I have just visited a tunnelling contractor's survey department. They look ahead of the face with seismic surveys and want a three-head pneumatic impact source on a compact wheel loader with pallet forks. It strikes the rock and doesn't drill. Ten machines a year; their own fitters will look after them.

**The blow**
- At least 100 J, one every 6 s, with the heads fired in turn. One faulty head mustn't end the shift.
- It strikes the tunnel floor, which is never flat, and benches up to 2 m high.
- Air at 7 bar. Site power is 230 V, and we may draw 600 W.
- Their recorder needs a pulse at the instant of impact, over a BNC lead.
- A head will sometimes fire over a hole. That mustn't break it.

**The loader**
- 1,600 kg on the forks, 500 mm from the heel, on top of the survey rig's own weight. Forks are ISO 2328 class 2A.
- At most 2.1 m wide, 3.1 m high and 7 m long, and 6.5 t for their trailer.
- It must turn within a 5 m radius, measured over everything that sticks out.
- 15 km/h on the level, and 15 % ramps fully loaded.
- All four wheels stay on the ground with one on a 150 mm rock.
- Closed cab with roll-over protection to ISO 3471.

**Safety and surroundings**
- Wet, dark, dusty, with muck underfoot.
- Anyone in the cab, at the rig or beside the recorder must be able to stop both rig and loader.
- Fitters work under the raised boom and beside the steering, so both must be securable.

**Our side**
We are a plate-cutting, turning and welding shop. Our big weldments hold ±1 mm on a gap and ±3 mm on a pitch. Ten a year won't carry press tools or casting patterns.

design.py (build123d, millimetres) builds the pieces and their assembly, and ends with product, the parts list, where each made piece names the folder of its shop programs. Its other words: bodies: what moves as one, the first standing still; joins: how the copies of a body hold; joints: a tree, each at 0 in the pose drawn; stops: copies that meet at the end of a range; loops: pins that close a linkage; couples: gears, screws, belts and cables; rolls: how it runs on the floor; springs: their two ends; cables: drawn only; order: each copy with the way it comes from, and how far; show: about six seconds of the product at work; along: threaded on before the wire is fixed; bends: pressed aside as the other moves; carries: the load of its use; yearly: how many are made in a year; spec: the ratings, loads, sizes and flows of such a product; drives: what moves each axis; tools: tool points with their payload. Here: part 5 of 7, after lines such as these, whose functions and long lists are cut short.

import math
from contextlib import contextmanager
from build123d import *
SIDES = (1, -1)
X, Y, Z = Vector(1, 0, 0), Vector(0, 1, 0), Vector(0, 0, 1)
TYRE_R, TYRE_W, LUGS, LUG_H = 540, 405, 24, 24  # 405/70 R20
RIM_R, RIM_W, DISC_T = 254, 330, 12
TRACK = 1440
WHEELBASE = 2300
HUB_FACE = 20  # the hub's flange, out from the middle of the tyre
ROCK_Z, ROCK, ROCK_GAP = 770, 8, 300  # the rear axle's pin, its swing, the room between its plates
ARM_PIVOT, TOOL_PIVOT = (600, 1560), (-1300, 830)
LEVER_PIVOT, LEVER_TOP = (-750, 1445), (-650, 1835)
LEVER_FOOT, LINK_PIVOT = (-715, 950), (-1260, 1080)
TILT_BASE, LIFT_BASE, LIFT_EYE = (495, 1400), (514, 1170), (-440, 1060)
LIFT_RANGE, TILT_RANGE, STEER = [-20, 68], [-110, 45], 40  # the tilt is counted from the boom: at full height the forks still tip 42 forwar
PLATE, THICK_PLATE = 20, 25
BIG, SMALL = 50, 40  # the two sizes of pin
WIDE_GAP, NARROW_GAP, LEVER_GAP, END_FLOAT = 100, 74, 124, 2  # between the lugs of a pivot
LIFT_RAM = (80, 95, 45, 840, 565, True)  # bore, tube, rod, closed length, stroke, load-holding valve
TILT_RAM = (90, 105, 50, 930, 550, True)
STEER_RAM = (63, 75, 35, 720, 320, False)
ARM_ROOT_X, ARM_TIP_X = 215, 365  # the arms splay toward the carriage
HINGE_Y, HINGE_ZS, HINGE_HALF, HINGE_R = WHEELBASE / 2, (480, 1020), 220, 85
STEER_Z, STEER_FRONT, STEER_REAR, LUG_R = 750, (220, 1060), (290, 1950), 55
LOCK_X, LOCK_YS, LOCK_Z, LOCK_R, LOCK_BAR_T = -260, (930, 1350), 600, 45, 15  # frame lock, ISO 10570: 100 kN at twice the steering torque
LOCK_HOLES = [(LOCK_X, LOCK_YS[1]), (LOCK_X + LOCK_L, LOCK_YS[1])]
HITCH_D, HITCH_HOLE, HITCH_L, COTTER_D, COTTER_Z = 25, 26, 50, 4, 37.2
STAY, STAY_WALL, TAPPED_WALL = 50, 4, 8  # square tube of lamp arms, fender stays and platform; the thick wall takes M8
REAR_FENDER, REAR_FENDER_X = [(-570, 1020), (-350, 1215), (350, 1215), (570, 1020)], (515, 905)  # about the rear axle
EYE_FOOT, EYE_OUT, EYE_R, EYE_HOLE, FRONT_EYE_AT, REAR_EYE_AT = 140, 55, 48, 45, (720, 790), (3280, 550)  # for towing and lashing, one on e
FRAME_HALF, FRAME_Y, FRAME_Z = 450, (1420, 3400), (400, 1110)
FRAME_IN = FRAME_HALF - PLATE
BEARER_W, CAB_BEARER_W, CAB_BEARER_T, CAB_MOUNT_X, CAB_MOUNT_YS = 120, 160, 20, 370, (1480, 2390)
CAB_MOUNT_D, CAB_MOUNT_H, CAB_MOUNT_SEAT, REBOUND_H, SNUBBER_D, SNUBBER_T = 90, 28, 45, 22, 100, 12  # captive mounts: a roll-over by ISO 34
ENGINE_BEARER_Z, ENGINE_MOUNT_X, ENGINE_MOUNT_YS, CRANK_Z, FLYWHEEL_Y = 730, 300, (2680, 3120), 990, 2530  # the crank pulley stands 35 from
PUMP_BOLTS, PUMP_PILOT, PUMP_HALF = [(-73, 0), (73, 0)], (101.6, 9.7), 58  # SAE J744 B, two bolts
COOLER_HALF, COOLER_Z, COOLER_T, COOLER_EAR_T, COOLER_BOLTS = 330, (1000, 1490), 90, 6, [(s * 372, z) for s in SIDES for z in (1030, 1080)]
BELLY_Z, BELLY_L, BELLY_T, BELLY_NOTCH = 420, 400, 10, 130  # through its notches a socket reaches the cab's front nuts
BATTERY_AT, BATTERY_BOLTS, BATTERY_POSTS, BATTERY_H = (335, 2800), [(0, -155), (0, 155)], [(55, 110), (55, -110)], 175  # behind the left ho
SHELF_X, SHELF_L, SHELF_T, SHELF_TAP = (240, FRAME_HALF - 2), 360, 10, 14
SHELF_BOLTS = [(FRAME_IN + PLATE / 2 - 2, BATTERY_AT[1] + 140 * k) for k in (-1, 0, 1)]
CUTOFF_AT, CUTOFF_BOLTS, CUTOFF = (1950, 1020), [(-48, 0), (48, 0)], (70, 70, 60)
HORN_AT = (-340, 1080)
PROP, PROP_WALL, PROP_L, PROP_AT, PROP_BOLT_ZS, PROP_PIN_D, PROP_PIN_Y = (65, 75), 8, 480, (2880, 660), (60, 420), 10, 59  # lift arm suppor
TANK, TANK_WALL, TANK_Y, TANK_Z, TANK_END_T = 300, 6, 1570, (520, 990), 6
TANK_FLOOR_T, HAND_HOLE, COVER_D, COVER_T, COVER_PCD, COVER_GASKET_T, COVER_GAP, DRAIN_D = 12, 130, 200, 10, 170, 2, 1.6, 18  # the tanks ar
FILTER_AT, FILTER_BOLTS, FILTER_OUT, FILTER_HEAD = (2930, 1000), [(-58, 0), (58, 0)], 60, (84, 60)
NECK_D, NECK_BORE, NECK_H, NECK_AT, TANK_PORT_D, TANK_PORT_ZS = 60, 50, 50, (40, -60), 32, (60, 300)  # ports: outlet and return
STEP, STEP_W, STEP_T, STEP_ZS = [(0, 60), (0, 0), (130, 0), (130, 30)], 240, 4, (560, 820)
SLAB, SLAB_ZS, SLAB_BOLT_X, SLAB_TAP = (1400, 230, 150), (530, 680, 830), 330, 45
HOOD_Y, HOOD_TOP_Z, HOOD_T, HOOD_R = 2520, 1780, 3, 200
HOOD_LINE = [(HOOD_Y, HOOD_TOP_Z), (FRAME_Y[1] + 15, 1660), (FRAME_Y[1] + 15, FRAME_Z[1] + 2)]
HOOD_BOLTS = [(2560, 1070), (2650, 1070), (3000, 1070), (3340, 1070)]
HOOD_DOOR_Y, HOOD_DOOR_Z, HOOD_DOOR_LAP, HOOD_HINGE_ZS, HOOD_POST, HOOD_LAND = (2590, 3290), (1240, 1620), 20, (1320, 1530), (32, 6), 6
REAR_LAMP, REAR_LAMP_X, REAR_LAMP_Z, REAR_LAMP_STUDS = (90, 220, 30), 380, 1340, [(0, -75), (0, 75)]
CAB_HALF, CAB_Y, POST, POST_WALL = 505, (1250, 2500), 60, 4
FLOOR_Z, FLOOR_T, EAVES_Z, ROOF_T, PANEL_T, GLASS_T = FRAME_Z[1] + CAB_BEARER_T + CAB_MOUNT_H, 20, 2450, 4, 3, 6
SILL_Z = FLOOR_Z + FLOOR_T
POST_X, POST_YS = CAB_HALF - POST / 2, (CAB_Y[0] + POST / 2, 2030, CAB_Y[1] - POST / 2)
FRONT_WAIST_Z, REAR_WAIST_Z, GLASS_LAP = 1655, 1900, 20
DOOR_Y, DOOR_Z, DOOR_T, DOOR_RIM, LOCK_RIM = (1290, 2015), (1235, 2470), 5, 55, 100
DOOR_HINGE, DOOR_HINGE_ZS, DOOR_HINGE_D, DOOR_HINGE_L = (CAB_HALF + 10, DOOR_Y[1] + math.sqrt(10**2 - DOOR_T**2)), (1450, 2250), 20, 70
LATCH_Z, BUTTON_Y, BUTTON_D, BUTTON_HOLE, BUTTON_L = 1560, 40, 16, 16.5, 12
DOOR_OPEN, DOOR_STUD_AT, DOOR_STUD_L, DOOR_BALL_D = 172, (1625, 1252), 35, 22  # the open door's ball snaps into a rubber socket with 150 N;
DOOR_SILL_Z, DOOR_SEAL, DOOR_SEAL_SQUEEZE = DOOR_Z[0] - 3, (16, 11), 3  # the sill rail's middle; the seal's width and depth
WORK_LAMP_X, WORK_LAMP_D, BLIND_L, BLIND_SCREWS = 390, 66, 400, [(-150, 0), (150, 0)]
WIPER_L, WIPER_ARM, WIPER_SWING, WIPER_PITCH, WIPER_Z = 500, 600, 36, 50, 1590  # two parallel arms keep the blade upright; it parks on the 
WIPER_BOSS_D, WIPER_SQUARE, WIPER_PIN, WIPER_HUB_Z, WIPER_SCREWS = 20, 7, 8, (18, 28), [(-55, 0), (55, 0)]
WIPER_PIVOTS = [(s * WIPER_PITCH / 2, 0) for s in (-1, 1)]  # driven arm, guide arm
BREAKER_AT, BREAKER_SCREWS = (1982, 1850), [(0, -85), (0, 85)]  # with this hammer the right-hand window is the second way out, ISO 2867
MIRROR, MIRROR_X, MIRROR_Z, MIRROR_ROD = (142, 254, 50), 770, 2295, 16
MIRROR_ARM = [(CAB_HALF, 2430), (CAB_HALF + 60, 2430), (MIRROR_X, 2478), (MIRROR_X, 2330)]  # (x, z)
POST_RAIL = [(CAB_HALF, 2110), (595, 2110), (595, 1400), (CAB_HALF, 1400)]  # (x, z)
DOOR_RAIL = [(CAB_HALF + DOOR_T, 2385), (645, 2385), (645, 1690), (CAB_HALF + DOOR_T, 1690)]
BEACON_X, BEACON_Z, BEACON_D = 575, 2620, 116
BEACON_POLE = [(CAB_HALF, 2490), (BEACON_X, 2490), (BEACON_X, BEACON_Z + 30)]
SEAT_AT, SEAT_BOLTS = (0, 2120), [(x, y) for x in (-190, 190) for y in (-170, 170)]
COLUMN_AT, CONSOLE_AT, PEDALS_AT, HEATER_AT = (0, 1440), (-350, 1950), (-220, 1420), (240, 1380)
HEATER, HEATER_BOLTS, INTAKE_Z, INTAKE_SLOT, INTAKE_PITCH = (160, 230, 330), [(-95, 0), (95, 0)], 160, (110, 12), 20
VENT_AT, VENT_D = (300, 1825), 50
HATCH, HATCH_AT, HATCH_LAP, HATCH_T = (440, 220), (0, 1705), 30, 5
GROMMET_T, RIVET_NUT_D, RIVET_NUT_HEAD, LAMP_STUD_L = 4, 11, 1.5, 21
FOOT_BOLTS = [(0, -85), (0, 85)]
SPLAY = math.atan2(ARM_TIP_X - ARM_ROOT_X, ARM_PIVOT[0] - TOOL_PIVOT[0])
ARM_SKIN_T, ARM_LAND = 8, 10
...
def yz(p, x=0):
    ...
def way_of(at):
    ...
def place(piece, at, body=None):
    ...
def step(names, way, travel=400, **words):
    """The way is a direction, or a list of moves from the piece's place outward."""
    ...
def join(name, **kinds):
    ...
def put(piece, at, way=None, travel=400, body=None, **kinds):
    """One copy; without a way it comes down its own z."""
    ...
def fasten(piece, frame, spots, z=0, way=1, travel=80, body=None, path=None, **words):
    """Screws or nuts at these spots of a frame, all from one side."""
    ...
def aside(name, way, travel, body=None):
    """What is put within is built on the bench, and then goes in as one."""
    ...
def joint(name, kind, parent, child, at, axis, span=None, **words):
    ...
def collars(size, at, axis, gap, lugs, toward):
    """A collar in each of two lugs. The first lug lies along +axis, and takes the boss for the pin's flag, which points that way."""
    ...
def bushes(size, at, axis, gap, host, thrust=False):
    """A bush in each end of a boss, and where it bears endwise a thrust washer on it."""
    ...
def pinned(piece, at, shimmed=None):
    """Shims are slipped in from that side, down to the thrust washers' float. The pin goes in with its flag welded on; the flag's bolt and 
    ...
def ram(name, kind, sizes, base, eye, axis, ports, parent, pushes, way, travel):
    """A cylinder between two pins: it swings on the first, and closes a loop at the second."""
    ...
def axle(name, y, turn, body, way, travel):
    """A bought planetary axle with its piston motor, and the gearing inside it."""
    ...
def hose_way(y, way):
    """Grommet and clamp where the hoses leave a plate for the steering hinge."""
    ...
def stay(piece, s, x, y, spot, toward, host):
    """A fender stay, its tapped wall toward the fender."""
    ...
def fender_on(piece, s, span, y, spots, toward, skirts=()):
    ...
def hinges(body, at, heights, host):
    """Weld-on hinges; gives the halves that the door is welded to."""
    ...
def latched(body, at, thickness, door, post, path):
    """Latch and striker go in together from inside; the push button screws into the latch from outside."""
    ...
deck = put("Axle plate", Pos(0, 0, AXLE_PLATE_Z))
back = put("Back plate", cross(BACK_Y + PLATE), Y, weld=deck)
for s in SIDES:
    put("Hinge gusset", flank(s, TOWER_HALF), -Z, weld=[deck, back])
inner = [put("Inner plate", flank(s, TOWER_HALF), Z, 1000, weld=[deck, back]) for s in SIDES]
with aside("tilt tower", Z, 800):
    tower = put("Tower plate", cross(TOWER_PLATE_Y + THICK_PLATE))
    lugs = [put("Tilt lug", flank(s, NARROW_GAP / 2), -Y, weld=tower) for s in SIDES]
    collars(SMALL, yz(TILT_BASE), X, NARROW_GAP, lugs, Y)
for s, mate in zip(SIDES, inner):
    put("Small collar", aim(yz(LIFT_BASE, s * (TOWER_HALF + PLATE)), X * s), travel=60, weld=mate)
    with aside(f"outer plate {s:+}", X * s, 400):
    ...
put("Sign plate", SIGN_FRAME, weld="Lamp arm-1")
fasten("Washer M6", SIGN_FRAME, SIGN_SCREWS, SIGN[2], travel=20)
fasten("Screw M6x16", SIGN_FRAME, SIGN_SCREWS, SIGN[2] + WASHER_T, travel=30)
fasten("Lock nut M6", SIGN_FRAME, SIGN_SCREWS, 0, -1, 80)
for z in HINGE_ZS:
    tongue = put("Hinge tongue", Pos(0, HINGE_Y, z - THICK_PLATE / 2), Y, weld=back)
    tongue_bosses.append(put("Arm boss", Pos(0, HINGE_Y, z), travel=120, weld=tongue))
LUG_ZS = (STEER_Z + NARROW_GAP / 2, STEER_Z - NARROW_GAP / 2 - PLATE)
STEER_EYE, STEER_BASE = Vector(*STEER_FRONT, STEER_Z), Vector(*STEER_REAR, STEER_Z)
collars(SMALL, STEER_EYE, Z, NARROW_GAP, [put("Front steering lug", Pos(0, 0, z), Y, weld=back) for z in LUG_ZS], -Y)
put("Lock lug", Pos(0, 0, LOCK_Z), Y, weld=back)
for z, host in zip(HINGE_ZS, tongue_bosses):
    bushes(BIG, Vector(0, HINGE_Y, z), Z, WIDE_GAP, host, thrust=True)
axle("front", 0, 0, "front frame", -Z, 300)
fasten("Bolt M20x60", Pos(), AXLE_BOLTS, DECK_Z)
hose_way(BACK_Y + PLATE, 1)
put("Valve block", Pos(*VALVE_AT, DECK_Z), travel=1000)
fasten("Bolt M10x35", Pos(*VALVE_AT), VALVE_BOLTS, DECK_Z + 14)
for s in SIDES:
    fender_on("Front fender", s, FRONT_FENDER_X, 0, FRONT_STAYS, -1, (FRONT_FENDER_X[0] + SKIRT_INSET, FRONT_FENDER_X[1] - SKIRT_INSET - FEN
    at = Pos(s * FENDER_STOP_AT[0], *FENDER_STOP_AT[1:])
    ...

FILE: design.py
# ---------------------------------------------------------------- rear frame, engine and hood
with aside("rear frame", Y, 800, "rear frame"):
    bulkhead = put("Bulkhead", cross(FRAME_Y[0]))
    for z in HINGE_ZS:
        collars(BIG, Vector(0, HINGE_Y, z), Z, WIDE_GAP, [put("Clevis plate", Pos(0, HINGE_Y, z + dz), -Y, weld=bulkhead) for dz in (WIDE_GAP / 2, -WIDE_GAP / 2 - PLATE)], Y)
    steering_stops = [put("Steering stop", aim((0, HINGE_Y, HINGE_ZS[0] - s * THICK_PLATE / 2), Z * s, X * s), -Y, weld=bulkhead) for s in SIDES]
    put("Lock shelf", Pos(0, 0, LOCK_Z), -Y, weld=bulkhead)
    walls = [put("Frame side", flank(s, FRAME_IN), X * s, weld=bulkhead) for s in SIDES]
    put("Belly plate", Pos(0, 0, BELLY_Z), -Z, weld=[bulkhead, *walls])
    collars(SMALL, STEER_BASE, Z, NARROW_GAP, [put("Rear steering lug", Pos(0, 0, z), -X, weld=walls[0]) for z in LUG_ZS], X)
    ROCK_AT = Vector(0, WHEELBASE, ROCK_Z)
    collars(BIG, ROCK_AT, -Y, ROCK_GAP, [put("Rock plate", cross(WHEELBASE + y), Z, 500, weld=walls) for y in (-ROCK_GAP / 2, ROCK_GAP / 2 + PLATE)], X)
    for y in ENGINE_MOUNT_YS:
        bearer = put("Engine bearer", Pos(0, y, ENGINE_BEARER_Z), Z, 500, weld=walls)
        for s in SIDES:
            put("Mount cup", Pos(s * ENGINE_MOUNT_X, y, ENGINE_BEARER_Z + PLATE), weld=bearer)
    put("Tail plate", cross(FRAME_Y[1] + PLATE), Y, weld=walls)
    put("Front bearer", Pos(0, CAB_MOUNT_YS[0], FRAME_Z[1]), weld=[bulkhead, *walls])
    put("Cab bearer", Pos(0, CAB_MOUNT_YS[1], FRAME_Z[1]), weld=walls)
    tanks = [aim((s * (FRAME_HALF + TANK / 2), TANK_Y, TANK_Z[0]), Z, X * s) for s in SIDES]
    LID_Z = TANK_Z[1] - TANK_Z[0]
    for s, wall, at, stems in zip(SIDES, walls, tanks, (("Suction stem", "Return stem"), ("Fuel stem", "Fuel stem"))):
        for spot in REAR_STAYS:
            stay("Rear stay", s, FRAME_HALF, WHEELBASE, spot, 1, wall)
        put("Tow eye", aim(yz(REAR_EYE_AT, s * FRAME_HALF), Z, Y * -s), X * s, weld=wall)
        with aside(f"tank {s:+}", X * s, 500):
            shell = put("Tank shell", at)
            put("Tank floor", at * Pos(0, 0, -TANK_FLOOR_T), -Z, weld=shell)
            lid = put("Tank lid", at * Pos(0, 0, LID_Z), weld=shell)
            put("Filler neck", at * Pos(*NECK_AT, LID_Z + TANK_END_T), weld=lid)
            for piece, z in zip(stems, TANK_PORT_ZS):
                put(piece, at * aim((-TANK / 2, 0, z), -X, Z), travel=80, weld=shell)
        join(shell, weld=wall)
    for z in STEP_ZS:
        tread = put("Step", cross(TANK_Y + STEP_W / 2, (FRAME_HALF + TANK + STEP_T / 2, z)), X, weld="Tank shell-1")
        for y in (-STEP_W / 2, STEP_W / 2 + STEP_T):
            put("Step cheek", cross(TANK_Y + y, (FRAME_HALF + TANK, z)), X, weld=[tread, "Tank shell-1"])
    for at in tanks:
        under = at * aim((0, 0, -TANK_FLOOR_T), -Z, X)
        put("Tank gasket", under * Pos(0, 0, (COVER_GAP - COVER_GASKET_T) / 2), travel=40)
        put("Tank cover", under * Pos(0, 0, COVER_GAP), travel=40)
        fasten("Bolt M8x20", under, COVER_BOLTS, COVER_GAP + COVER_T, travel=40)
        put("Drain plug", under * Pos(0, 0, COVER_GAP + COVER_T), travel=30)
        put("Filler cap", at * Pos(*NECK_AT, LID_Z + TANK_END_T + NECK_H), travel=50)
    hose_way(FRAME_Y[0] - PLATE, -1)
    steering_ram = ram("steering", "Steering", STEER_RAM, STEER_BASE, STEER_EYE, Z, -X, "rear frame", "front frame", (STEER_EYE - STEER_BASE).normalized(), 1000)
    pinned("Ram pin", STEER_BASE)
    with aside("rear axle", -Z, 500, "rear axle"):
        bushes(BIG, ROCK_AT, Y, ROCK_GAP, axle("rear", WHEELBASE, 180, "rear axle", Z, 300), thrust=True)
    pinned("Rock pin", ROCK_AT, [-X * 250, -Z * 700])
    for z in SLAB_ZS:
        put("Counterweight slab", Pos(0, FRAME_Y[1] + PLATE, z), Y)
    fasten("Bolt M20x60", cross(FRAME_Y[1]), SLAB_BOLTS)
    FILTER_FRAME = aim((FRAME_IN, *FILTER_AT), -X, -Y)
    put("Oil filter", FILTER_FRAME, Z)
    fasten("Bolt M8x20", FILTER_FRAME, FILTER_BOLTS, 8, path=[-X * 130, Z * 300])
    CUTOFF_FRAME, HORN_FRAME, PROP_FRAME = aim((-FRAME_IN, *CUTOFF_AT), X, Y), cross(FRAME_Y[0] - PLATE, HORN_AT), aim((-FRAME_HALF, *PROP_AT), Y, -Z)
    put("Pilot cutoff", CUTOFF_FRAME, Z)
    fasten("Bolt M8x20", CUTOFF_FRAME, CUTOFF_BOLTS, 8, travel=130)
    put("Horn", HORN_FRAME, travel=100)
    fasten("Bolt M8x16", HORN_FRAME, [(0, 0)], 3)
    prop = put("Boom prop", PROP_FRAME, -X)  # stowed
    fasten("Bolt M8x20", PROP_FRAME * aim(Y * PROP_WALL, Y, Z), [(z, 0) for z in PROP_BOLT_ZS], travel=120)
    put("Prop pin", PROP_FRAME * aim((-PROP[0] / 2, PROP_PIN_Y, PROP_L / 2), -X, Z), travel=100, snap=prop)
    fasten("Big mount", Pos(), ENGINE_MOUNTS, ENGINE_BEARER_Z + PLATE, travel=100)
    fasten("Lock nut M12", Pos(), ENGINE_MOUNTS, ENGINE_BEARER_Z, -1, 40)
    put("Engine", Pos(ENGINE_ORIGIN), travel=500)
    fasten("Lock nut M12", Pos(), ENGINE_MOUNTS, ENGINE_FOOT_Z + 15, travel=400)
    PUMPS_AT = cross(FLYWHEEL_Y, (0, CRANK_Z))
    put("Pumps", PUMPS_AT, travel=450)
    fasten("Bolt M12x40", PUMPS_AT, PUMP_BOLTS, 18, path=[-Y * 350, Z * 400])
    put("Cooler", cross(FRAME_Y[1]), Y, 450)
    fasten("Bolt M10x20", cross(FRAME_Y[1]), COOLER_BOLTS, -PLATE - COOLER_EAR_T, -1)
    BATTERY_FRAME = Pos(*BATTERY_AT, FRAME_Z[1] + SHELF_T)
    put("Battery shelf", Pos(0, 0, FRAME_Z[1]))
    fasten("Bolt M8x20", Pos(), SHELF_BOLTS, FRAME_Z[1] + SHELF_T)
    battery = put("Battery", BATTERY_FRAME)
    fasten("Bolt M8x20", BATTERY_FRAME, BATTERY_BOLTS, 10, travel=250)
    FUSE_FRAME, ISOLATOR_FRAME = (BATTERY_FRAME * Pos(*post, BATTERY_H + 2) for post in BATTERY_POSTS)
    put("Main fuse", FUSE_FRAME, travel=40, clamp=battery)
    put("Isolator", ISOLATOR_FRAME, travel=40, clamp=battery)
    HOOD_FRAMES = [aim((x, HOOD_LINE[2][0] + HOOD_T / 2, z), Y, X) for (x, z), _ in HOOD_FITTINGS]
    with aside("hood", Z, 1000):
        top = put("Hood top", side(-FRAME_HALF))
        for s, hand in zip(SIDES, ("left", "right")):
            name, flap = hand + " hood door", put("Hood side", flank(s, FRAME_HALF, HOOD_T), X * s, weld=top)
            jamb = put("Hood post", cross(HOOD_LATCH[0], (s * (FRAME_HALF - HOOD_POST[0] / 2), HOOD_LATCH[1])), -Z, 600, weld=flap)
            leaf = put("Hood door", flank(s, HOOD_FACE, HOOD_T), -Y, 900, name, weld=hinges(name, (s * HOOD_HINGE[0], HOOD_HINGE[1]), HOOD_HINGE_ZS, flap))
            catch = latched(name, aim((s * HOOD_FACE, *HOOD_LATCH), Z * s, X * s), HOOD_T, leaf, jamb, [Y * 40, X * (-100 * s), -Z * 600])
            joint(name, "hinge", "rear frame", name, (s * HOOD_HINGE[0], HOOD_HINGE[1], HOOD_LATCH[1]), Z * s, [0, HOOD_DOOR_OPEN], holds_by=catch)
            stops += [{"joint": name, "at": angle, "between": [leaf, flap]} for angle in (0, HOOD_DOOR_OPEN)]
        for at in HOOD_FRAMES[:2]:
            lamp, lens = step([place("Rear lamp", at), place("Rear lens", at * Pos(0, 0, REAR_LAMP[2]))], Y, 60)
            join(lens, glue=lamp)
        put("Reversing alarm", HOOD_FRAMES[2], travel=60)
        for at, (_, studs) in zip(HOOD_FRAMES, HOOD_FITTINGS):
            fasten("Lock nut M6", at, studs, -HOOD_T, -1, 30)
    for s in SIDES:
        fasten("Bolt M8x20", side(0), HOOD_BOLTS, s * (FRAME_HALF + HOOD_T), s, 40)
        fender_on("Rear fender", s, REAR_FENDER_X, WHEELBASE, REAR_STAYS, 1)
now["body"] = "rear frame"
for z in HINGE_ZS:
    pinned("Arm pin", Vector(0, HINGE_Y, z), X)
put("Lock bar", Pos(*LOCK_HOLES[0], LOCK_Z + PLATE), -Y, 120)  # stowed; swung forward and pinned to the front frame's lug, it locks the hinge
for spot in LOCK_HOLES:
    at = Pos(*spot, LOCK_Z + PLATE + LOCK_BAR_T)
    put("Spring cotter", at * Pos(0, 0, -COTTER_Z), -Y, 70, clamp=put("Hitch pin", at, travel=70))
now["body"] = "front frame"
pinned("Ram pin", STEER_EYE)
joint("steering", "hinge", "front frame", "rear frame", (0, HINGE_Y, STEER_Z), Z, [-STEER, STEER])
joint("axle rocking", "hinge", "rear frame", "rear axle", ROCK_AT, Y, [-ROCK, ROCK], holds_by="load")  # uneven ground rocks it
# The cylinders' rated torque is the least, their peak the most that they give over the range.
drives.append({"joint": "steering", "by": ["Steering barrel-1", "Steering rod-1"], "rated": 5500, "peak": 13000, "speed": 30})  # at 175 bar

wheels = []
for end, y in (("front", 0), ("rear", WHEELBASE)):
    for s, hand in zip(SIDES, ("left", "right")):
        wheel, at = f"{end} {hand} wheel", aim((s * TRACK / 2, y, TYRE_R), X * s, Y)
        wheels.append([wheel, step([place("Tyre", at, wheel), place("Rim", at, wheel)], X * s, 500)[0]])
        fasten("Bolt M20x35", at, WHEEL_BOLT_SPOTS, HUB_FACE + DISC_T, travel=250, body=wheel)

# ---------------------------------------------------------------- cab
fasten("Cab mount", Pos(), CAB_MOUNTS, FRAME_Z[1] + CAB_BEARER_T, travel=100, body="rear frame")
with aside("cab", Z, 900, "rear frame"):
    floor, RAIL_Z = put("Cab floor", Pos(0, 0, FLOOR_Z)), EAVES_Z + POST / 2
    posts = [[put("Cab post", Pos(s * POST_X, y, SILL_Z), weld=floor) for y in POST_YS] for s in SIDES]
    fronts, backs = [row[0] for row in posts], [row[-1] for row in posts]
    eaves = [put("Roof rail", aim((s * POST_X, CAB_Y[0], RAIL_Z), Y, X), Z, weld=row) for s, row in zip(SIDES, posts)]
    brow = put("Brow rail", side(-CROSS_RAIL_L / 2, (POST_YS[0], RAIL_Z)), Z, weld=eaves)
    nape = put("Cross rail", side(-CROSS_RAIL_L / 2, (POST_YS[-1], RAIL_Z)), Z, weld=eaves)
    front_waist = put("Cross rail", side(-CROSS_RAIL_L / 2, (POST_YS[0], FRONT_WAIST_Z)), -Y, weld=fronts)
    rear_waist = put("Cross rail", side(-CROSS_RAIL_L / 2, (POST_YS[-1], REAR_WAIST_Z)), Y, weld=backs)
    roof = put("Roof plate", Pos(0, 0, EAVES_Z + POST), weld=[*eaves, brow, nape])
    put("Front panel", cross(CAB_Y[0]), weld=[*fronts, front_waist, floor])  # all panels are welded tight
    rear_panel, sills, waists = put("Rear panel", cross(CAB_Y[1] + PANEL_T), Y, weld=[*backs, rear_waist, floor]), [], []
    for s, row in zip(SIDES, posts):
        sills.append(put("Sill rail", aim((s * POST_X, DOORWAY_Y[0], DOOR_SILL_Z), Y, X), X * s, weld=row[:2]))
        waists.append(put("Waist rail", aim((s * POST_X, POST_YS[1] + POST / 2, FRONT_WAIST_Z), Y, X), X * s, weld=row[1:]))
        put("Quarter panel", flank(s, CAB_HALF, PANEL_T), X * s, weld=[*row[1:], waists[-1], floor])
        put("Sill panel", flank(s, CAB_HALF, PANEL_T), X * s, weld=[*row[:2], sills[-1], floor])
    WIPER_FRAME = cross(CAB_Y[0], (0, WIPER_Z))
    DRIVEN_FRAME, GUIDE_FRAME = (WIPER_FRAME * Pos(*spot) for spot in WIPER_PIVOTS)
    wiper_drive = step([place("Wiper motor", WIPER_FRAME), place("Wiper spindle", DRIVEN_FRAME, "wiper arm")], [Y * 120, Z * 400, -Y * 600])
    fasten("Screw M6x12", WIPER_FRAME, WIPER_SCREWS, PANEL_T)
    fasten("Bolt M20x130", Pos(), CAB_MOUNTS, SILL_Z, path=[Z * 800, -Y * 1500])
    for piece, at, spots, aside_by in (("Console", CONSOLE_AT, FOOT_BOLTS, X * 90 - Y * 300), ("Seat", SEAT_AT, SEAT_BOLTS, -Y * 480), ("Pedals", PEDALS_AT, FOOT_BOLTS, Y * 100), ("Steering column", COLUMN_AT, FOOT_BOLTS, X * 200 + Y * 100)):
        put(piece, Pos(*at, SILL_Z), [Z * 100, aside_by, X * 1400])  # through the doorway
        fasten("Bolt M8x16", Pos(*at), spots, SILL_Z + 6, path=[Z * 100, aside_by, X * 1400] if piece == "Seat" else [Z * 80, X * 200, Z * 900, -Y * 1200])
    put("Heater", Pos(*HEATER_AT, SILL_Z), [Z * 30, Y * 320, Z * 70, X * 1400])
    fasten("Bolt M8x16", Pos(*HEATER_AT), HEATER_BOLTS, SILL_Z + 6, path=[Z * 120, Y * 250, X * 1400])
    BY_DOOR, TO_BROW, TO_WINDOW = [Z * 120, X * 1400], [-Z * 60, -Y * 400], [X * 200, Z * 200, -Y * 1200]
    put("Hatch gasket", Pos(*HATCH_AT, SILL_Z + (COVER_GAP - COVER_GASKET_T) / 2), BY_DOOR)
    put("Floor hatch", Pos(*HATCH_AT, SILL_Z + COVER_GAP), BY_DOOR)
    fasten("Bolt M8x16", Pos(*HATCH_AT), HATCH_BOLTS, SILL_Z + COVER_GAP + HATCH_T, path=BY_DOOR)
    door = put("Door frame", flank(1, CAB_HALF, DOOR_T), -Y, 900, "door", weld=hinges("door", DOOR_HINGE, DOOR_HINGE_ZS, posts[0][1]))
    window = put("Window frame", flank(-1, CAB_HALF, DOOR_T), -X, weld=[*posts[1][:2], eaves[1], sills[1]])
    catch = latched("door", Pos(CAB_HALF, CAB_Y[0] + POST, LATCH_Z), DOOR_T, door, fronts[0], [Y * 100, -X * 150, Z * 300, -Y * 600])
    put("Door stud", side(CAB_HALF + DOOR_T, DOOR_STUD_AT), body="door", weld=door)
    put("Short boss", side(CAB_HALF + PANEL_T, (DOOR_BALL.Y, DOOR_STUD_AT[1])), weld="Quarter panel-1")
    GRIP_Y, DOOR_GRIP_Y = CAB_Y[0] + 22, DOOR_Y[0] + 16
    put("Door rail", cross(DOOR_GRIP_Y, DOOR_RAIL[0]), X, body="door", weld=door)
    put("Door handle", aim((CAB_HALF + DOOR_T, DOOR_GRIP_Y, LATCH_Z), X, Y), body="door", weld=door)
    put("Post rail", cross(GRIP_Y, POST_RAIL[0]), X, weld=fronts[0])
    arms = [put("Mirror arm", aim((s * CAB_HALF, GRIP_Y, MIRROR_ARM[0][1]), Y * -s, X * s), X * s, weld=post) for s, post in zip(SIDES, fronts)]
    pole = put("Beacon pole", cross(POST_YS[-1] - 20, BEACON_POLE[0]), X, weld=eaves[0])
    BLIND_FRAME, BREAKER_FRAME = aim((0, POST_YS[0], EAVES_Z), -Z, X), side(-CAB_HALF, BREAKER_AT)
    for spot in BLIND_SCREWS:
        put("Rivet nut", BLIND_FRAME * Pos(*spot), TO_BROW, crimp=brow)
    put("Sun blind", BLIND_FRAME * Pos(0, 0, RIVET_NUT_HEAD), TO_BROW)
    fasten("Screw M8x25", BLIND_FRAME, BLIND_SCREWS, RIVET_NUT_HEAD + 4, path=TO_BROW)
    put("Glass hammer", BREAKER_FRAME, TO_WINDOW)
    fasten("Screw M4x8", BREAKER_FRAME, BREAKER_SCREWS, 4, path=TO_WINDOW)
    put("Windscreen", cross(CAB_Y[0]), glue=[*fronts, brow, front_waist])
    put("Rear window", cross(CAB_Y[1] + GLASS_T), Y, glue=[*backs, nape, rear_waist])
    for s in SIDES:
        put("Rivet nut", cross(CAB_Y[0], (s * WORK_LAMP_X, RAIL_Z)), travel=40, crimp=brow)
    put("Vent flap", aim((VENT_AT[0], CAB_Y[1] + PANEL_T, VENT_AT[1]), Y, X), travel=40, glue=rear_panel)
    now["steps"].append({"put": [place("Door seal", side(CAB_HALF + DOOR_SEAL_SQUEEZE))], "in_place": "wound"})
    join("Door seal-1", glue=[*posts[0][:2], eaves[0], sills[0]])
    for s, row, rail, waist, frame, body, arm in zip(SIDES, posts, eaves, waists, (door, window), ("door", None), arms):
        put("Quarter glass", flank(s, CAB_HALF, GLASS_T), X * s, glue=[*row[1:], rail, waist])
        put("Door glass", flank(s, CAB_HALF + DOOR_T, GLASS_T), X * s, body=body, glue=frame)
        at = cross(GRIP_Y + MIRROR[2] / 2, (s * MIRROR_X, MIRROR_Z))
        join(step([place("Mirror", at), place("Mirror glass", at * Pos(0, 0, -2))], -Z, 200)[0], clamp=arm)
        at = cross(CAB_Y[0] - RIVET_NUT_HEAD, (s * WORK_LAMP_X, RAIL_Z))
        lamp, lens = step([place("Work lamp", at), place("Work lamp lens", at * Pos(0, 0, 62))], -Y, 100)
        join(lens, glue=lamp)
    put("Door stop", side(DOOR_STOP_X, (DOOR_BALL.Y, DOOR_STUD_AT[1])))
    step([place("Wiper", DRIVEN_FRAME, "wiper arm"), place("Wiper link", GUIDE_FRAME, "wiper link"), place("Wiper blade", WIPER_FRAME * Pos(*WIPER_TIP), "wiper blade")], -Y, 100)
    for at, z, body in ((DRIVEN_FRAME, WIPER_HUB_Z[1], "wiper arm"), (GUIDE_FRAME, WIPER_HUB_Z[1] + 0.2, None)):
        fasten("Washer M6", at, [(0, 0)], z, body=body)
        fasten("Lock nut M6", at, [(0, 0)], z + WASHER_T, body=body)
    put("Roof cap", Pos(0, sum(CAB_Y) / 2, EAVES_Z + POST + ROOF_T), glue=roof)
    BEACON_AT = Pos(BEACON_X, POST_YS[-1] - 20, BEACON_Z)
    join(step([place("Beacon base", BEACON_AT), place("Beacon dome", BEACON_AT * Pos(0, 0, 75))], Z, 100)[0], clamp=pole)
for piece, drop in (("Rebound rubber", 0), ("Snubbing washer", REBOUND_H), ("Lock nut M20", REBOUND_H + SNUBBER_T)):
    for x, y in CAB_MOUNTS:  # from below: the front ones through the belly plate's notches, the rear ones behind the axle
        fasten(piece, Pos(), [(x, y)], FRAME_Z[1] - drop, -1, 750, "rear frame", [-Z * 70, Y * 160, -Z * 700] if y > WHEELBASE else None)
joint("door", "hinge", "rear frame", "door", (*DOOR_HINGE, LATCH_Z), Z, [0, DOOR_OPEN], holds_by=catch)
joint("wiper", "hinge", "rear frame", "wiper arm", (DRIVEN_FRAME * Pos(0, 0, WIPER_HUB_Z[0])).position, Y, [0, 2 * WIPER_SWING])
joint("wiper link", "hinge", "rear frame", "wiper link", (GUIDE_FRAME * Pos(0, 0, WIPER_HUB_Z[0])).position, Y)
joint("wiper blade", "hinge", "wiper arm", "wiper blade", (DRIVEN_FRAME * Pos(*WIPER_TIP, WIPER_TIP_Z[0])).position, Y)
loops.append({"between": ["wiper link", "wiper blade"], "at": list((GUIDE_FRAME * Pos(*WIPER_TIP, WIPER_TIP_Z[0])).position), "axis": list(Y)})
drives.append({"joint": "wiper", "by": wiper_drive, "rated": 8, "peak": 25, "speed": 110})

# ---------------------------------------------------------------- boom, lever, link and carriage
lift_rams = []
for s, hand in zip(SIDES, ("left", "right")):
    lift_rams.append(ram(hand + " lift", "Lift", LIFT_RAM, yz(LIFT_BASE, s * ARM_ROOT_X), yz(LIFT_EYE, s * ARM_ROOT_X), X, Z, "front frame", "boom", -Y, 400))
    pinned("Ram pin", yz(LIFT_BASE, s * ARM_ROOT_X))
with aside("boom", Z, 1000, "boom"):
    tube = put("Cross tube", aim(yz(CROSS_TUBE), X, Y))
    collars(BIG, yz(LEVER_PIVOT), -X, LEVER_GAP, [put("Lever bracket", flank(-s, LEVER_GAP / 2), X * -s, weld=tube) for s in SIDES], yz(on(LEVER_FLAG_TURN, 1)))
    for piece, (way, _) in LEVER_STOPS.items():
        out = yz(tuple(way)[:2])
        at = aim(yz(CROSS_TUBE) + out * (CROSS_TUBE_D / 2), out, X)
        put(piece, at if piece == "Rollback stop" else at * cross(THICK_PLATE / 2), out, 200, weld=tube)
    arm_bosses, arm_faces = [], []
    for s in SIDES:
        lugs = [put("Lift lug", side(s * ARM_ROOT_X + dx), -Z, weld=tube) for dx in (NARROW_GAP / 2, -NARROW_GAP / 2 - PLATE)]
        collars(SMALL, yz(LIFT_EYE, s * ARM_ROOT_X), X * -s, NARROW_GAP, lugs[::-s], yz(CROSS_TUBE) - yz(LIFT_EYE))
        at = Pos(s * ARM_ROOT_X, ARM_PIVOT[0]) * Rot(0, 0, s * math.degrees(SPLAY)) * Pos(0, -ARM_PIVOT[0])
        with aside(f"arm {s:+}", X * s, 400):
            core = put("Arm core", at * side(-PLATE / 2))
            skins = [put("Arm skin", at * flank(t, PLATE / 2, ARM_SKIN_T), X * t, weld=core) for t in (s, -s)]
            arm_bosses += [(p, put("Arm boss", aim(p, X * s), travel=120, weld=skins)) for p in (yz(ARM_PIVOT, s * ARM_ROOT_X), yz(TOOL_PIVOT, s * ARM_TIP_X))]
        join(tube, weld=core)
        put("Tube cap", aim(yz(CROSS_TUBE, s * (CROSS_TUBE_HALF - TUBE_CAP_SINK - TUBE_CAP_T)), X * s), travel=60, weld=tube)
        arm_faces.append(at * side(-s * ARM_T / 2))
        for y, z, slope in ARM_CLAMPS:
            put("Arm clamp", arm_faces[-1] * aim((y, z, 0), Z * -s, on(slope, 1)), travel=40, weld=skins[1])
    put("Coupler block", arm_faces[-1] * Pos(*COUPLERS_AT), travel=60, weld=skins[1])
    for p, host in arm_bosses:
        bushes(BIG, p, X, WIDE_GAP, host, thrust=True)
for s in SIDES:
    pinned("Arm pin", yz(ARM_PIVOT, s * ARM_ROOT_X), Z)
now["body"] = "boom"
for s in SIDES:
    pinned("Ram pin", yz(LIFT_EYE, s * ARM_ROOT_X))

with aside("lever", -Y, 600, "lever"):
    cheeks, webs = [put("Lever plate", flank(1, NARROW_GAP / 2))], []
    for piece, (start, end, out), upper in (("Upper web", tangent(*LEVER_LINE[3:]), 1), ("Lower web", tangent(LEVER_LINE[4], LEVER_LINE[0]), -1)):
        inward = -yz(on(out, 1))
        webs.append(put(piece, aim(yz(tuple(end if upper > 0 else start)[:2]) + inward * WEB_INSET, inward, X * -upper), -X, weld=cheeks[0]))
    cheeks.append(put("Lever plate", flank(-1, NARROW_GAP / 2), -X, weld=webs))
    put("Lever stud", side(NARROW_GAP / 2 + PLATE, LEVER_STUD_AT), travel=40, weld=cheeks[0])  # for a bucket's level rod
    host = put("Lever boss", aim(yz(LEVER_PIVOT), X), travel=150, weld=cheeks)
    for p in (LEVER_TOP, LEVER_FOOT):
        collars(SMALL, yz(p), -X, NARROW_GAP, cheeks[::-1], yz(LEVER_PIVOT) - yz(p))
    bushes(BIG, yz(LEVER_PIVOT), X, LEVER_GAP, host)
pinned("Lever pin", yz(LEVER_PIVOT))
now["body"] = "front frame"
tilt_ram = ram("tilt", "Tilt", TILT_RAM, yz(TILT_BASE), yz(LEVER_TOP), X, Z, "front frame", "lever", Z, 600)
pinned("Ram pin", yz(TILT_BASE))
now["body"] = "lever"
pinned("Ram pin", yz(LEVER_TOP))
with aside("link", -Y, 400, "link"):
    link = put("Tilt link", aim(yz(LEVER_FOOT, -THICK_PLATE / 2), X, yz(LINK_PIVOT) - yz(LEVER_FOOT)))
    for p, host in [(p, put("Link boss", aim(yz(p), X), travel=100, weld=link)) for p in (LEVER_FOOT, LINK_PIVOT)]:
        bushes(SMALL, yz(p), X, NARROW_GAP, host)
pinned("Ram pin", yz(LEVER_FOOT))
now["body"] = "carriage"
with aside("carriage", -Y, 500):
    tube = put("Top tube", aim(yz(TOP_TUBE), X))
    ears = [put("Link ear", flank(s, NARROW_GAP / 2), X * s, 500, weld=tube) for s in SIDES]
    collars(SMALL, yz(LINK_PIVOT), X, NARROW_GAP, ears, -Y)
    ribs = []
    for s in SIDES:
        pair = [put(piece, flank(s, x), X * s, weld=tube) for piece, x in (("Carriage rib", RIB_X), ("Hook plate", ARM_TIP_X + WIDE_GAP / 2))]
        collars(BIG, yz(TOOL_PIVOT, s * ARM_TIP_X), X * s, WIDE_GAP, pair[::-1], yz(TOP_TUBE) - yz(TOOL_PIVOT))
        ribs += pair
    lower, upper = [put("Bar stiffener", Pos(0, 0, z - PLATE / 2), -Y, weld=ribs[::2] + ears) for z in STIFFENER_ZS]
    bars = [put("Top bar", cross(CARRIAGE_BACK, (0, CARRIAGE_Z[1])), weld=[*ribs, *ears, upper]), put("Bottom bar", cross(CARRIAGE_BACK, (0, CARRIAGE_Z[0])), weld=[*ribs, lower])]
    for s in SIDES:
        put("Upright", cross(CARRIAGE_BACK, (s * UPRIGHT_X, 0)), weld=bars)
pinned("Ram pin", yz(LINK_PIVOT))
for s in SIDES:
    pinned("Arm pin", yz(TOOL_PIVOT, s * ARM_TIP_X), -Z)
    put("Fork", Pos(s * FORK_X, CARRIAGE_Y - FORK_T, FORK_Z), X * s, 500)
fasten("Fork lock", Pos(), [(s * FORK_X, CARRIAGE_Y + LIP / 2) for s in SIDES], FORK_TOP, travel=100)
fasten("Screw M10x20", cross(CARRIAGE_Y), [(s * END_STOP_X, CARRIAGE_Z[1] - BAR_H / 2) for s in SIDES])
joint("lift", "hinge", "front frame", "boom", yz(ARM_PIVOT), -X, LIFT_RANGE)
# The tilt cylinder's stroke allows the whole range from lift 0 to 30; higher it ends the roll-back at about 80 to the ground, lower the dump at about 110
joint("tilt", "hinge", "boom", "carriage", yz(TOOL_PIVOT), -X, TILT_RANGE)
joint("lever", "hinge", "boom", "lever", yz(LEVER_PIVOT), -X)
joint("link", "hinge", "lever", "link", yz(LEVER_FOOT), -X)
loops.append({"between": ["link", "carriage"], "at": list(yz(LINK_PIVOT)), "axis": list(X)})
tools = [{"on": "Fork-1", "at": [FORK_X, CARRIAGE_Y - FORK_T - FORK_L / 2, FORK_Z], "payload_kg": 1600}]  # the forks' 1750 kg, less platform and hammer
drives.append({"joint": "lift", "by": ["Lift barrel-1", "Lift rod-1"], "rated": 67000, "peak": 94000, "speed": 18, "brake": True})  # both cylinders lifting, at 235 bar; their load-holding valves lock them, also when a hose bursts
drives.append({"joint": "tilt", "by": ["Tilt barrel-1", "Tilt rod-1"], "rated": 15500, "peak": 32000, "speed": 43, "brake": True})  # rolling back, at 235 bar; locked like the lift

# ---------------------------------------------------------------- platform
BEAM_Z, CLAMP_YS = FORK_Z + STAY / 2, (SHORT_BAR_Y, *BEAM_YS)
with aside("platform", Z, 700):
    beams = [put("Cross beam", side(-BEAM_L / 2, (BEAM_YS[0], BEAM_Z)))]
    stringers = [put("Stringer", aim((s * FORK_X, BEAM_YS[0] + STAY / 2, BEAM_Z), Y, -X), weld=beams[0]) for s in SIDES]
    beams.append(put("Cross beam", side(-BEAM_L / 2, (BEAM_YS[1], BEAM_Z)), Y, weld=stringers))
    for s in SIDES:
        stub = put("Short stringer", aim((s * FORK_X, BEAM_YS[0] - STAY / 2, BEAM_Z), -Y, X), weld=beams[0])
        bar = put("Short bar", side(s * FORK_X - SHORT_BAR_L / 2, (SHORT_BAR_Y, BEAM_Z)), -Y, weld=stub)
        for y, tube in zip(CLAMP_YS, (bar, *beams)):
            for t in SIDES:
                put("Crush sleeve", Pos(s * FORK_X + t * CLAMP_PITCH / 2, y, FORK_Z), travel=60, weld=tube)
    put("Hammer bracket", cross(PAD_Y + BRACKET_T), weld=[put("Cheek", flank(s, CHEEK_X, CHEEK_T), -Z, weld=beams) for s in SIDES])
CLAMPS = [(x, y) for x in CLAMP_XS for y in CLAMP_YS]
fasten("Bolt M10x120", Pos(), CLAMPS, PLATFORM_Z, travel=150)
fasten("Clamp strap", Pos(), [(s * FORK_X, y) for s in SIDES for y in CLAMP_YS], FORK_Z - FORK_T, -1)
fasten("Lock nut M10", Pos(), CLAMPS, FORK_Z - FORK_T - STRAP[2], -1, 30)

# ---------------------------------------------------------------- hammer
HAMMER = Pos(0, HAMMER_Y)
UNITS = [HAMMER * Rot(0, 0, turn) * Pos(0, -UNIT_R) for turn in UNIT_TURNS]
UNIT_NAMES = ("front", "right", "left")
BOX_FRAME = side(BOX_AT[0], BOX_AT[1:])
TOP_FACE, COLUMN_FACE = TOP_Z + TOP_T, UNIT_R - COLUMN / 2
REAR_CAP_Z, MOUNT_PLATE_Z = UPPER_FLANGE_Z + FLANGE_T, FRONT_CAP_Z - MOUNT_PLATE_T
VALVE_FRAME = Pos(0, 0, REAR_CAP_Z + REAR_CAP_H)
INLET_FRAME, PILOT_FRAME = VALVE_FRAME * aim((0, VALVE_D / 2, VALVE_PORT_Z), Y, -X), VALVE_FRAME * Pos(0, PILOT_Y, VALVE_H)
TRIGGER_FRAME = cross(-YOKE / 2, (LEG_X, TRIGGER_Z))
FEED_FRAME = Pos(0, 0, TOP_FACE) * Rot(0, 180, 0)
EXHAUST_FRAME = aim((CAP_D / 2, 0, FRONT_CAP_Z + EXHAUST_Z), X, -Z)
RETURN_FRAME, DISTRIBUTOR_FRAME = EXHAUST_FRAME * aim(EXHAUST_INLET, -Y, -X), HAMMER * Pos(0, STORE_Y, STORE_BOSS_Z)
REED_ZS = (-FEED_CAP - 20, FEED_CAP + 20 - FEED_L)


def impact_unit(name, unit):
    """One slide: yoke, barrel and caps, striker, anvil and trigger box."""
    inward, track = way_of(unit * aim((0, 0, 0), Y)), unit * cross(COLUMN_FACE, (0, COLUMN_Z[0]))
    blocks = [place("Guide block", unit * cross(COLUMN_FACE, (0, SADDLE_Z + s * BLOCK_PITCH / 2))) for s in SIDES]
    step([place("Rail", track, "carriage"), *blocks], -inward, 200)
    for zs, shift in ((RAIL_SCREW_ZS[::2], 0), (RAIL_SCREW_ZS[1::2], RAIL_PITCH)):  # the blocks are slid off the holes that they cover
        fasten("Screw M5x16", track, [(0, z) for z in zs], RAIL_H - RAIL_SINK, body="carriage", **({"aside": {name: [0, 0, shift] for name in blocks}} if shift else {}))
    saddle = unit * cross(YOKE / 2 + SADDLE[2], (0, SADDLE_Z))
    with aside(name + " yoke", -inward, 200):
        lower = put("Lower flange", unit * Pos(0, 0, LOWER_FLANGE_Z))
        legs = [put(piece, unit * Pos(s * LEG_X, 0, LEG_Z), weld=lower) for s, piece in zip(SIDES, ("Trigger leg", "Plain leg"))]
        put("Upper flange", unit * Pos(0, 0, UPPER_FLANGE_Z), weld=legs)
        put("Yoke bar", unit * aim((0, 0, YOKE_TOP - YOKE / 2), X, Z), Z, weld=legs)
        put("Saddle", saddle, inward)
        fasten("Screw M6x35", saddle, SADDLE_LEG_SCREWS, 0, -1)
        put("Coupling", unit * Pos(0, 0, YOKE_TOP), travel=60)
    fasten("Screw M5x10", saddle, SADDLE_BLOCK_SCREWS, SADDLE_FLOOR - SADDLE_SINK)
    with aside(name + " rear cap", -inward, 200):
        top = put("Rear cap", unit * Pos(0, 0, REAR_CAP_Z))
        put("Rest pad", unit * Pos(0, 0, STRIKER_Z + STRIKER_L), -Z, 40, glue=top)
        valve = unit * VALVE_FRAME
        with aside(name + " valve", Z, 40):
            housing = put("Valve body", valve)
            spring = put("Valve spring", valve * Pos(0, 0, SPRING_SEAT_Z), -Z, 50)
            with aside(name + " poppet", -Z, 50, name + " poppet"):
                poppet = put("Poppet", valve)
                put("Poppet seal", valve * Pos(0, 0, POPPET_SEAL_Z), Z, 20)
            put("Valve seal", valve * Pos(0, 0, VALVE_RECESS[1] / 2), -Z, 20)
            put("Inlet elbow", unit * INLET_FRAME, travel=30)
            put("Pilot valve", unit * PILOT_FRAME, travel=20)
    fasten("Screw M6x50", valve, CAP_SCREWS, VALVE_FLANGE_T)
    fasten("Bolt M10x35", unit, [EAR_HOLE[:2]], UPPER_FLANGE_Z + FLANGE_T, travel=40)  # the slide is lashed to it for transport
    fasten("Lock nut M10", unit, [EAR_HOLE[:2]], UPPER_FLANGE_Z, -1, 40)
    put("Throttle", unit * aim((0, -CAP_D / 2, REAR_CAP_Z + THROTTLE_Z), -Y), travel=20)
    with aside(name + " barrel", -Z, 400):
        barrel = put("Barrel", unit * Pos(0, 0, BARREL_Z[0]))
        for z, way in ((BARREL_Z[0] + SEAL_INSET, -Z), (BARREL_Z[1] - SEAL_INSET, Z)):
            put("Barrel seal", unit * Pos(0, 0, z), way, 20)
    now["steps"].append({"put": [place("Barrel band", unit * Pos(0, 0, BAND_Z))], "in_place": "wound"})
    join(f"Barrel band-{len(places['Barrel band'])}", glue=barrel)
    with aside(name + " striker", -Z, 400, name + " striker"):
        striker = put("Striker", unit * Pos(0, 0, STRIKER_Z))
        for z in WEAR_ZS:
            now["steps"].append({"put": [place("Wear band", unit * Pos(0, 0, STRIKER_Z + z + 0.1))], "in_place": "wound"})
        put("Seal energiser", unit * Pos(0, 0, STRIKER_Z + PISTON_SEAL_Z), Z, 30)
        now["steps"].append({"put": [place("Piston seal", unit * Pos(0, 0, STRIKER_Z + PISTON_SEAL_Z - PISTON_SEAL_W / 2 + 0.1))], "in_place": "opened"})
    with aside(name + " front cap", -Z, 100):
        nose = put("Front cap", unit * Pos(0, 0, FRONT_CAP_Z))
        put("Anvil bush", unit * Pos(0, 0, FRONT_CAP_Z + SEAL_GROOVE), Z, 60, press=nose)
        put("Anvil seal", unit * Pos(0, 0, FRONT_CAP_Z + SEAL_GROOVE / 2), -Z, 20)
        put("Quick exhaust", unit * EXHAUST_FRAME, travel=30)
        put("Return regulator", unit * RETURN_FRAME, travel=30)
    with aside(name + " mount plate", -Z, 100):
        put("Mount plate", unit * Pos(0, 0, MOUNT_PLATE_Z))
        fasten("Rebound spring", unit, BUFFERS, FRONT_CAP_Z + (REBOUND_SPRING_H - REBOUND[2]) / 2, travel=30)
        fasten("Thick washer", unit, BUFFERS, FRONT_CAP_Z + REBOUND_SPRING_H, travel=30)
        fasten("Bolt M8x110", unit, BUFFERS, FRONT_CAP_Z + REBOUND_SPRING_H + THICK_WASHER[2], travel=120)
    fasten("Bolt M6x90", unit, CAP_SCREWS, MOUNT_PLATE_Z, -1, 120)
    with aside(name + " foot", -Z, 150):
        anvil = put("Anvil", unit)
        put("Shoe", unit * Pos(0, 0, SHOE_Z), travel=120)
        put("Anvil cushion", unit * Pos(0, 0, SHOE_TOP), travel=100)
        put("Thrust plate", unit * Pos(0, 0, SHOE_TOP + CUSHION_T), travel=100)
        put("Anvil circlip", unit * Pos(0, 0, ANVIL_CLIP_Z), travel=100)
        fasten("Shock sensor", unit, [SENSOR_AT], SHOE_TOP, travel=30)
        fasten("Buffer", unit, BUFFERS, SHOE_TOP + (BUFFER_H - BUFFER[2]) / 2, travel=40)
    fasten("Lock nut M8", unit, BUFFERS, SHOE_Z, -1, 30)
    box = unit * TRIGGER_FRAME
    put("Trigger box", box, travel=100)
    fasten("Short spacer", box, TRIGGER_SCREWS, TRIGGER_WALL)
    put("Trigger board", box * Pos(0, 0, TRIGGER_WALL + SPACER_H), travel=60)
    fasten("Screw M3x12", box, TRIGGER_SCREWS, TRIGGER_WALL + SPACER_H + PCB_T)
    put("Socket", port := box * aim((0, TRIGGER[1] / 2, TRIGGER_PORT_Z), Y), travel=30)
    put("Lead grommet", box * aim((0, -TRIGGER[1] / 2, TRIGGER_PORT_Z), -Y), travel=20)
    put("Trigger gasket", box * Pos(0, 0, TRIGGER[2] + (GASKET_SQUEEZED - GASKET_T) / 2), travel=40)
    put("Trigger lid", box * Pos(0, 0, TRIGGER[2] + GASKET_SQUEEZED), travel=40)
    fasten("Screw M3x8", box, grid(*TRIGGER_LID_SCREWS), TRIGGER[2] + GASKET_SQUEEZED + TRIGGER_LID_T, travel=30)
    put("Red plug", port * Pos(0, 0, 12), travel=30)
    joint(name + " feed", "slide", "carriage", name + " slide", unit.position + Z * SADDLE_Z, -Z, [-FEED_OUT, FEED_STROKE - FEED_OUT])
    joint(name + " striker", "slide", name + " slide", name + " striker", unit.position + Z * STRIKER_Z, -Z, [0, STRIKER_STROKE])
    joint(name + " poppet", "slide", name + " slide", name + " poppet", valve.position, Z, [0, POPPET_STROKE], holds_by="load")
    stops.extend({"joint": name + " poppet", "at": lift, "between": [poppet, seat]} for lift, seat in ((0, top), (POPPET_STROKE, housing)))
    springs.append({"copy": spring, "from": [name + " poppet", list(valve.position + Z * SPRING_SEAT_Z)], "to": [name + " slide", list(valve.position + Z * VALVE_DEEP)]})
    drives.append({"joint": name + " striker", "by": [barrel, striker], "rated": 1110, "peak": 1110, "speed": 12000})  # 7 bar on the bore; 1 bar brings it home and holds it there
    tools.append({"on": anvil, "at": list(unit.position), "payload_kg": 0})


def earth_stud(at, turns, outside=None):
    """Screw, toothed washer and nut, then the lugs under a second nut; one more may lie outside, under the head. Gives the lugs' places in the box."""
    frame, first = BOX_FRAME * at, BOX_T + LOCK_WASHER_T + HEX[4][2]
    lugs = [at * Pos(0, 0, first + k * LUG_T) * Rot(0, 0, turn) for k, turn in enumerate(turns)]
    if outside:
        put("Earth lug", BOX_FRAME * outside, travel=20)
    fasten("Screw M4x16" if outside else "Screw M4x12", frame, [(0, 0)], -LUG_T if outside else 0, -1, 30)
    fasten("Earth lock washer", frame, [(0, 0)], BOX_T, travel=20)
    fasten("Nut M4", frame, [(0, 0)], BOX_T + LOCK_WASHER_T, travel=20)
    for lug in lugs:
        put("Earth lug", BOX_FRAME * lug, travel=20)
    fasten("Nut M4", frame, [(0, 0)], first + len(lugs) * LUG_T, travel=20)
    return lugs


with aside("hammer", -Y, 700):
    column = put("Column", HAMMER * Pos(0, 0, COLUMN_Z[0]))
    crown = put("Column cap", HAMMER * Pos(0, 0, COLUMN_Z[1]), weld=column)
    put("Column pad", cross(PAD_Y, (0, PAD_Z)), Y, weld=column)
    for s in SIDES:
        put("Gusset", aim((s * COLUMN / 2, HAMMER_Y - 34 + s * GUSSET[2] / 2, COLUMN_Z[1]), Y * -s, X * s), X * s, weld=[column, crown])
    for name, unit in zip(UNIT_NAMES, UNITS):
        now["body"] = name + " slide"
        impact_unit(name, unit)
    now["body"] = "carriage"
    put("Air store", HAMMER, Y, 200)
    fasten("Screw M5x10", cross(HAMMER_Y + COLUMN / 2), STORE_SCREWS, -STORE_FOOT_T, -1, 150)
    put("Distributor", DISTRIBUTOR_FRAME, travel=40)
    put("Top plate", HAMMER * Pos(0, 0, TOP_Z))
    fasten("Screw M8x20", HAMMER, grid(CAP_SCREW_PITCH, CAP_SCREW_PITCH), TOP_FACE)
    PLATE_LUG, OUTER_LUG = HAMMER * aim((*BOND_AT, TOP_FACE + LOCK_WASHER_T), Z, Y), aim((*EARTH_AT, 0), -Z, X)
    fasten("Earth lock washer", HAMMER, [BOND_AT], TOP_FACE, travel=20)
    put("Earth lug", PLATE_LUG, travel=20)
    fasten("Screw M4x12", PLATE_LUG, [(0, 0)], LUG_T, travel=30)
    for name, unit in zip(UNIT_NAMES, UNITS):
        at = unit * FEED_FRAME
        with aside(name + " feed cylinder", Z, 400):
            cylinder = step([place("Feed cylinder", at), place("Feed rod", at * Pos(0, 0, FEED_OUT), name + " slide")], Z)
            drives.append({"joint": name + " feed", "by": cylinder, "rated": 1960, "peak": 2180, "speed": 100, "brake": True})  # in and out at 7 bar; the feed lock keeps the slide from falling
            for z in REED_ZS:
                put("Reed switch", at * Pos(FEED_SLOT_X, FEED_E / 2 - 5.5, z), way_of(at * aim((0, 0, 0), Y)), 30, clamp=cylinder[0])
            fasten("Thin nut M16", at, [(0, 0)], FEED_OUT + FEED_WH, body=name + " slide")
            for piece, z, s in zip(("Feed lock", "Air elbow"), FEED_PORT_ZS, SIDES):
                put(piece, at * aim((0, FEED_E / 2, z), Y, X * s), travel=40)
        fasten("Screw M8x25", unit, grid(FEED_TG, FEED_TG), TOP_Z, -1, 40)
    put("Manifold", HAMMER * Pos(*MANIFOLD_AT, TOP_FACE))
    fasten("Screw M6x25", HAMMER * Pos(*MANIFOLD_AT), MANIFOLD_SCREWS, TOP_FACE + 14)
    put("Eye bolt", HAMMER * Pos(*EYE_AT, TOP_FACE), travel=40)
    put("Pressure switch", HAMMER * Pos(*SWITCH_AT, TOP_FACE), travel=40)
    with aside("control box", Z, 400):
        put("Box tray", BOX_FRAME)
        roof_wall, floor_wall = (BOX_FRAME * aim((0, s * TRAY[1] / 2, 0), Y * s, X) for s in SIDES)
        for wall, s in ((roof_wall, -1), (floor_wall, 1)):
            for t in SIDES:
                put("Clinch nut M3", wall * aim((t * LID_SCREW_X, s * LID_SCREW_Z, -BOX_T), -Z, X), travel=10, press="Box tray-1")
        fasten("Box mount", floor_wall, BOX_MOUNTS, travel=40)
        fasten("Lock nut M6", floor_wall, BOX_MOUNTS, -BOX_T, -1, 25)
        for piece, lock, wall, spot in (("Gland", "Thin nut M16", floor_wall, GLAND_AT), ("Aerial", "Thin nut M12", roof_wall, (AERIAL_AT[0], -AERIAL_AT[1])),
                                        ("Socket", "Thin nut M12", roof_wall, (CAB_SOCKET_AT[0], -CAB_SOCKET_AT[1])), ("Stop button", "Stop button nut", roof_wall, (STOP_AT[0], -STOP_AT[1]))):
            fasten(piece, wall, [spot], travel=60)
            fasten(lock, wall, [spot], -BOX_T, -1, 55 if piece == "Stop button" else 15)
        fasten("Socket", BOX_FRAME, SOCKETS, 0, -1, 30)
        fasten("Thin nut M12", BOX_FRAME, SOCKETS, BOX_T, travel=15)
        tray_lugs = earth_stud(Pos(*EARTH_AT), (180, 30, 95), OUTER_LUG)
        put("Power supply", BOX_FRAME * Pos(*SUPPLY_AT, BOX_T), travel=100)
        put("Safety unit", BOX_FRAME * Pos(*DIN_AT, BOX_T), travel=100)
        fasten("Screw M3x6", BOX_FRAME, TRAY_SCREWS, 0, -1, 30)
        with aside("box lid", X, 100):
            lid = put("Box lid", BOX_FRAME * Pos(0, 0, BOX[2]) * Rot(0, 180, 0))
            put("Lid seal", BOX_FRAME * Pos(0, 0, BOX[2] - BOX_T) * Rot(0, 180, 0), travel=40, glue=lid)
            lid_lugs = earth_stud(Pos(*LID_EARTH_AT, BOX[2]) * Rot(0, 180, 0), [-90])
            fasten("Reset button", BOX_FRAME, [RESET_AT], BOX[2], travel=30)
            fasten("Thin nut M12", BOX_FRAME, [RESET_AT], BOX[2] - BOX_T, -1, 30)
            fasten("Standoff", BOX_FRAME, MAIN_BOARD_SCREWS, BOX[2] - BOX_T, -1, 40)
            fasten("Screw M3x6", BOX_FRAME, MAIN_BOARD_SCREWS, BOX[2], travel=30)
            MAIN_BOARD_FRAME = BOX_FRAME * Pos(*MAIN_BOARD_AT, BOX[2] - BOX_T - STANDOFF_H) * Rot(0, 180, 0)
            put("Main board", MAIN_BOARD_FRAME, travel=40)
            fasten("Screw M3x6", MAIN_BOARD_FRAME, grid(*MAIN_BOARD_HOLES), PCB_T, travel=30)
        for wall, s in ((roof_wall, -1), (floor_wall, 1)):
            fasten("Screw M3x6", wall, [(t * LID_SCREW_X, s * LID_SCREW_Z) for t in SIDES], BOX_T + BOX_PLAY, travel=30)
    fasten("Lock nut M6", HAMMER, BOX_STUDS, TOP_Z, -1, 20)
    fasten("Grey plug", BOX_FRAME, SOCKETS[:5], -12, -1, 30)
    fasten("Red plug", BOX_FRAME, SOCKETS[5:], -12, -1, 30)
    fasten("Grey plug", roof_wall, [(CAB_SOCKET_AT[0], -CAB_SOCKET_AT[1])], 12, travel=30)
    put("Tie plate", HAMMER * Pos(0, 0, TOP_FACE + FEED_L), travel=200)
    fasten("Bolt M8x20", HAMMER, TIE_SCREWS, TOP_FACE + FEED_L + TIE_T)
fasten("Bolt M12x30", cross(PAD_Y, (0, PAD_Z)), PAD_BOLTS, -BRACKET_T, -1)

# ---------------------------------------------------------------- deck, reel and compressor
BOARD_FRAME, REEL_FRAME = Pos(*BOARD_AT, BOARD_Z), Pos(REEL_X, sum(REEL_Y) / 2, BOARD_Z)
for y in PROFILE_YS:
    put("Deck profile", side(PROFILE_X[0], (y, PLATFORM_Z + PROFILE / 2)), Z, 600)
    put("Slot nut", Pos(REEL_X + REEL_TAB_X, y, BOARD_Z), -X, 250)
    for x in BOARD_SCREW_XS:
        put("Slot nut", Pos(BOARD_AT[0] + x, y, BOARD_Z), X, 250)
fasten("Screw M8x50", Pos(), [(s * FORK_X, y) for s in SIDES for y in PROFILE_YS], BOARD_Z)
put("Compressor board", BOARD_FRAME)
fasten("Washer M6", BOARD_FRAME, BOARD_SCREWS, BOARD[2])
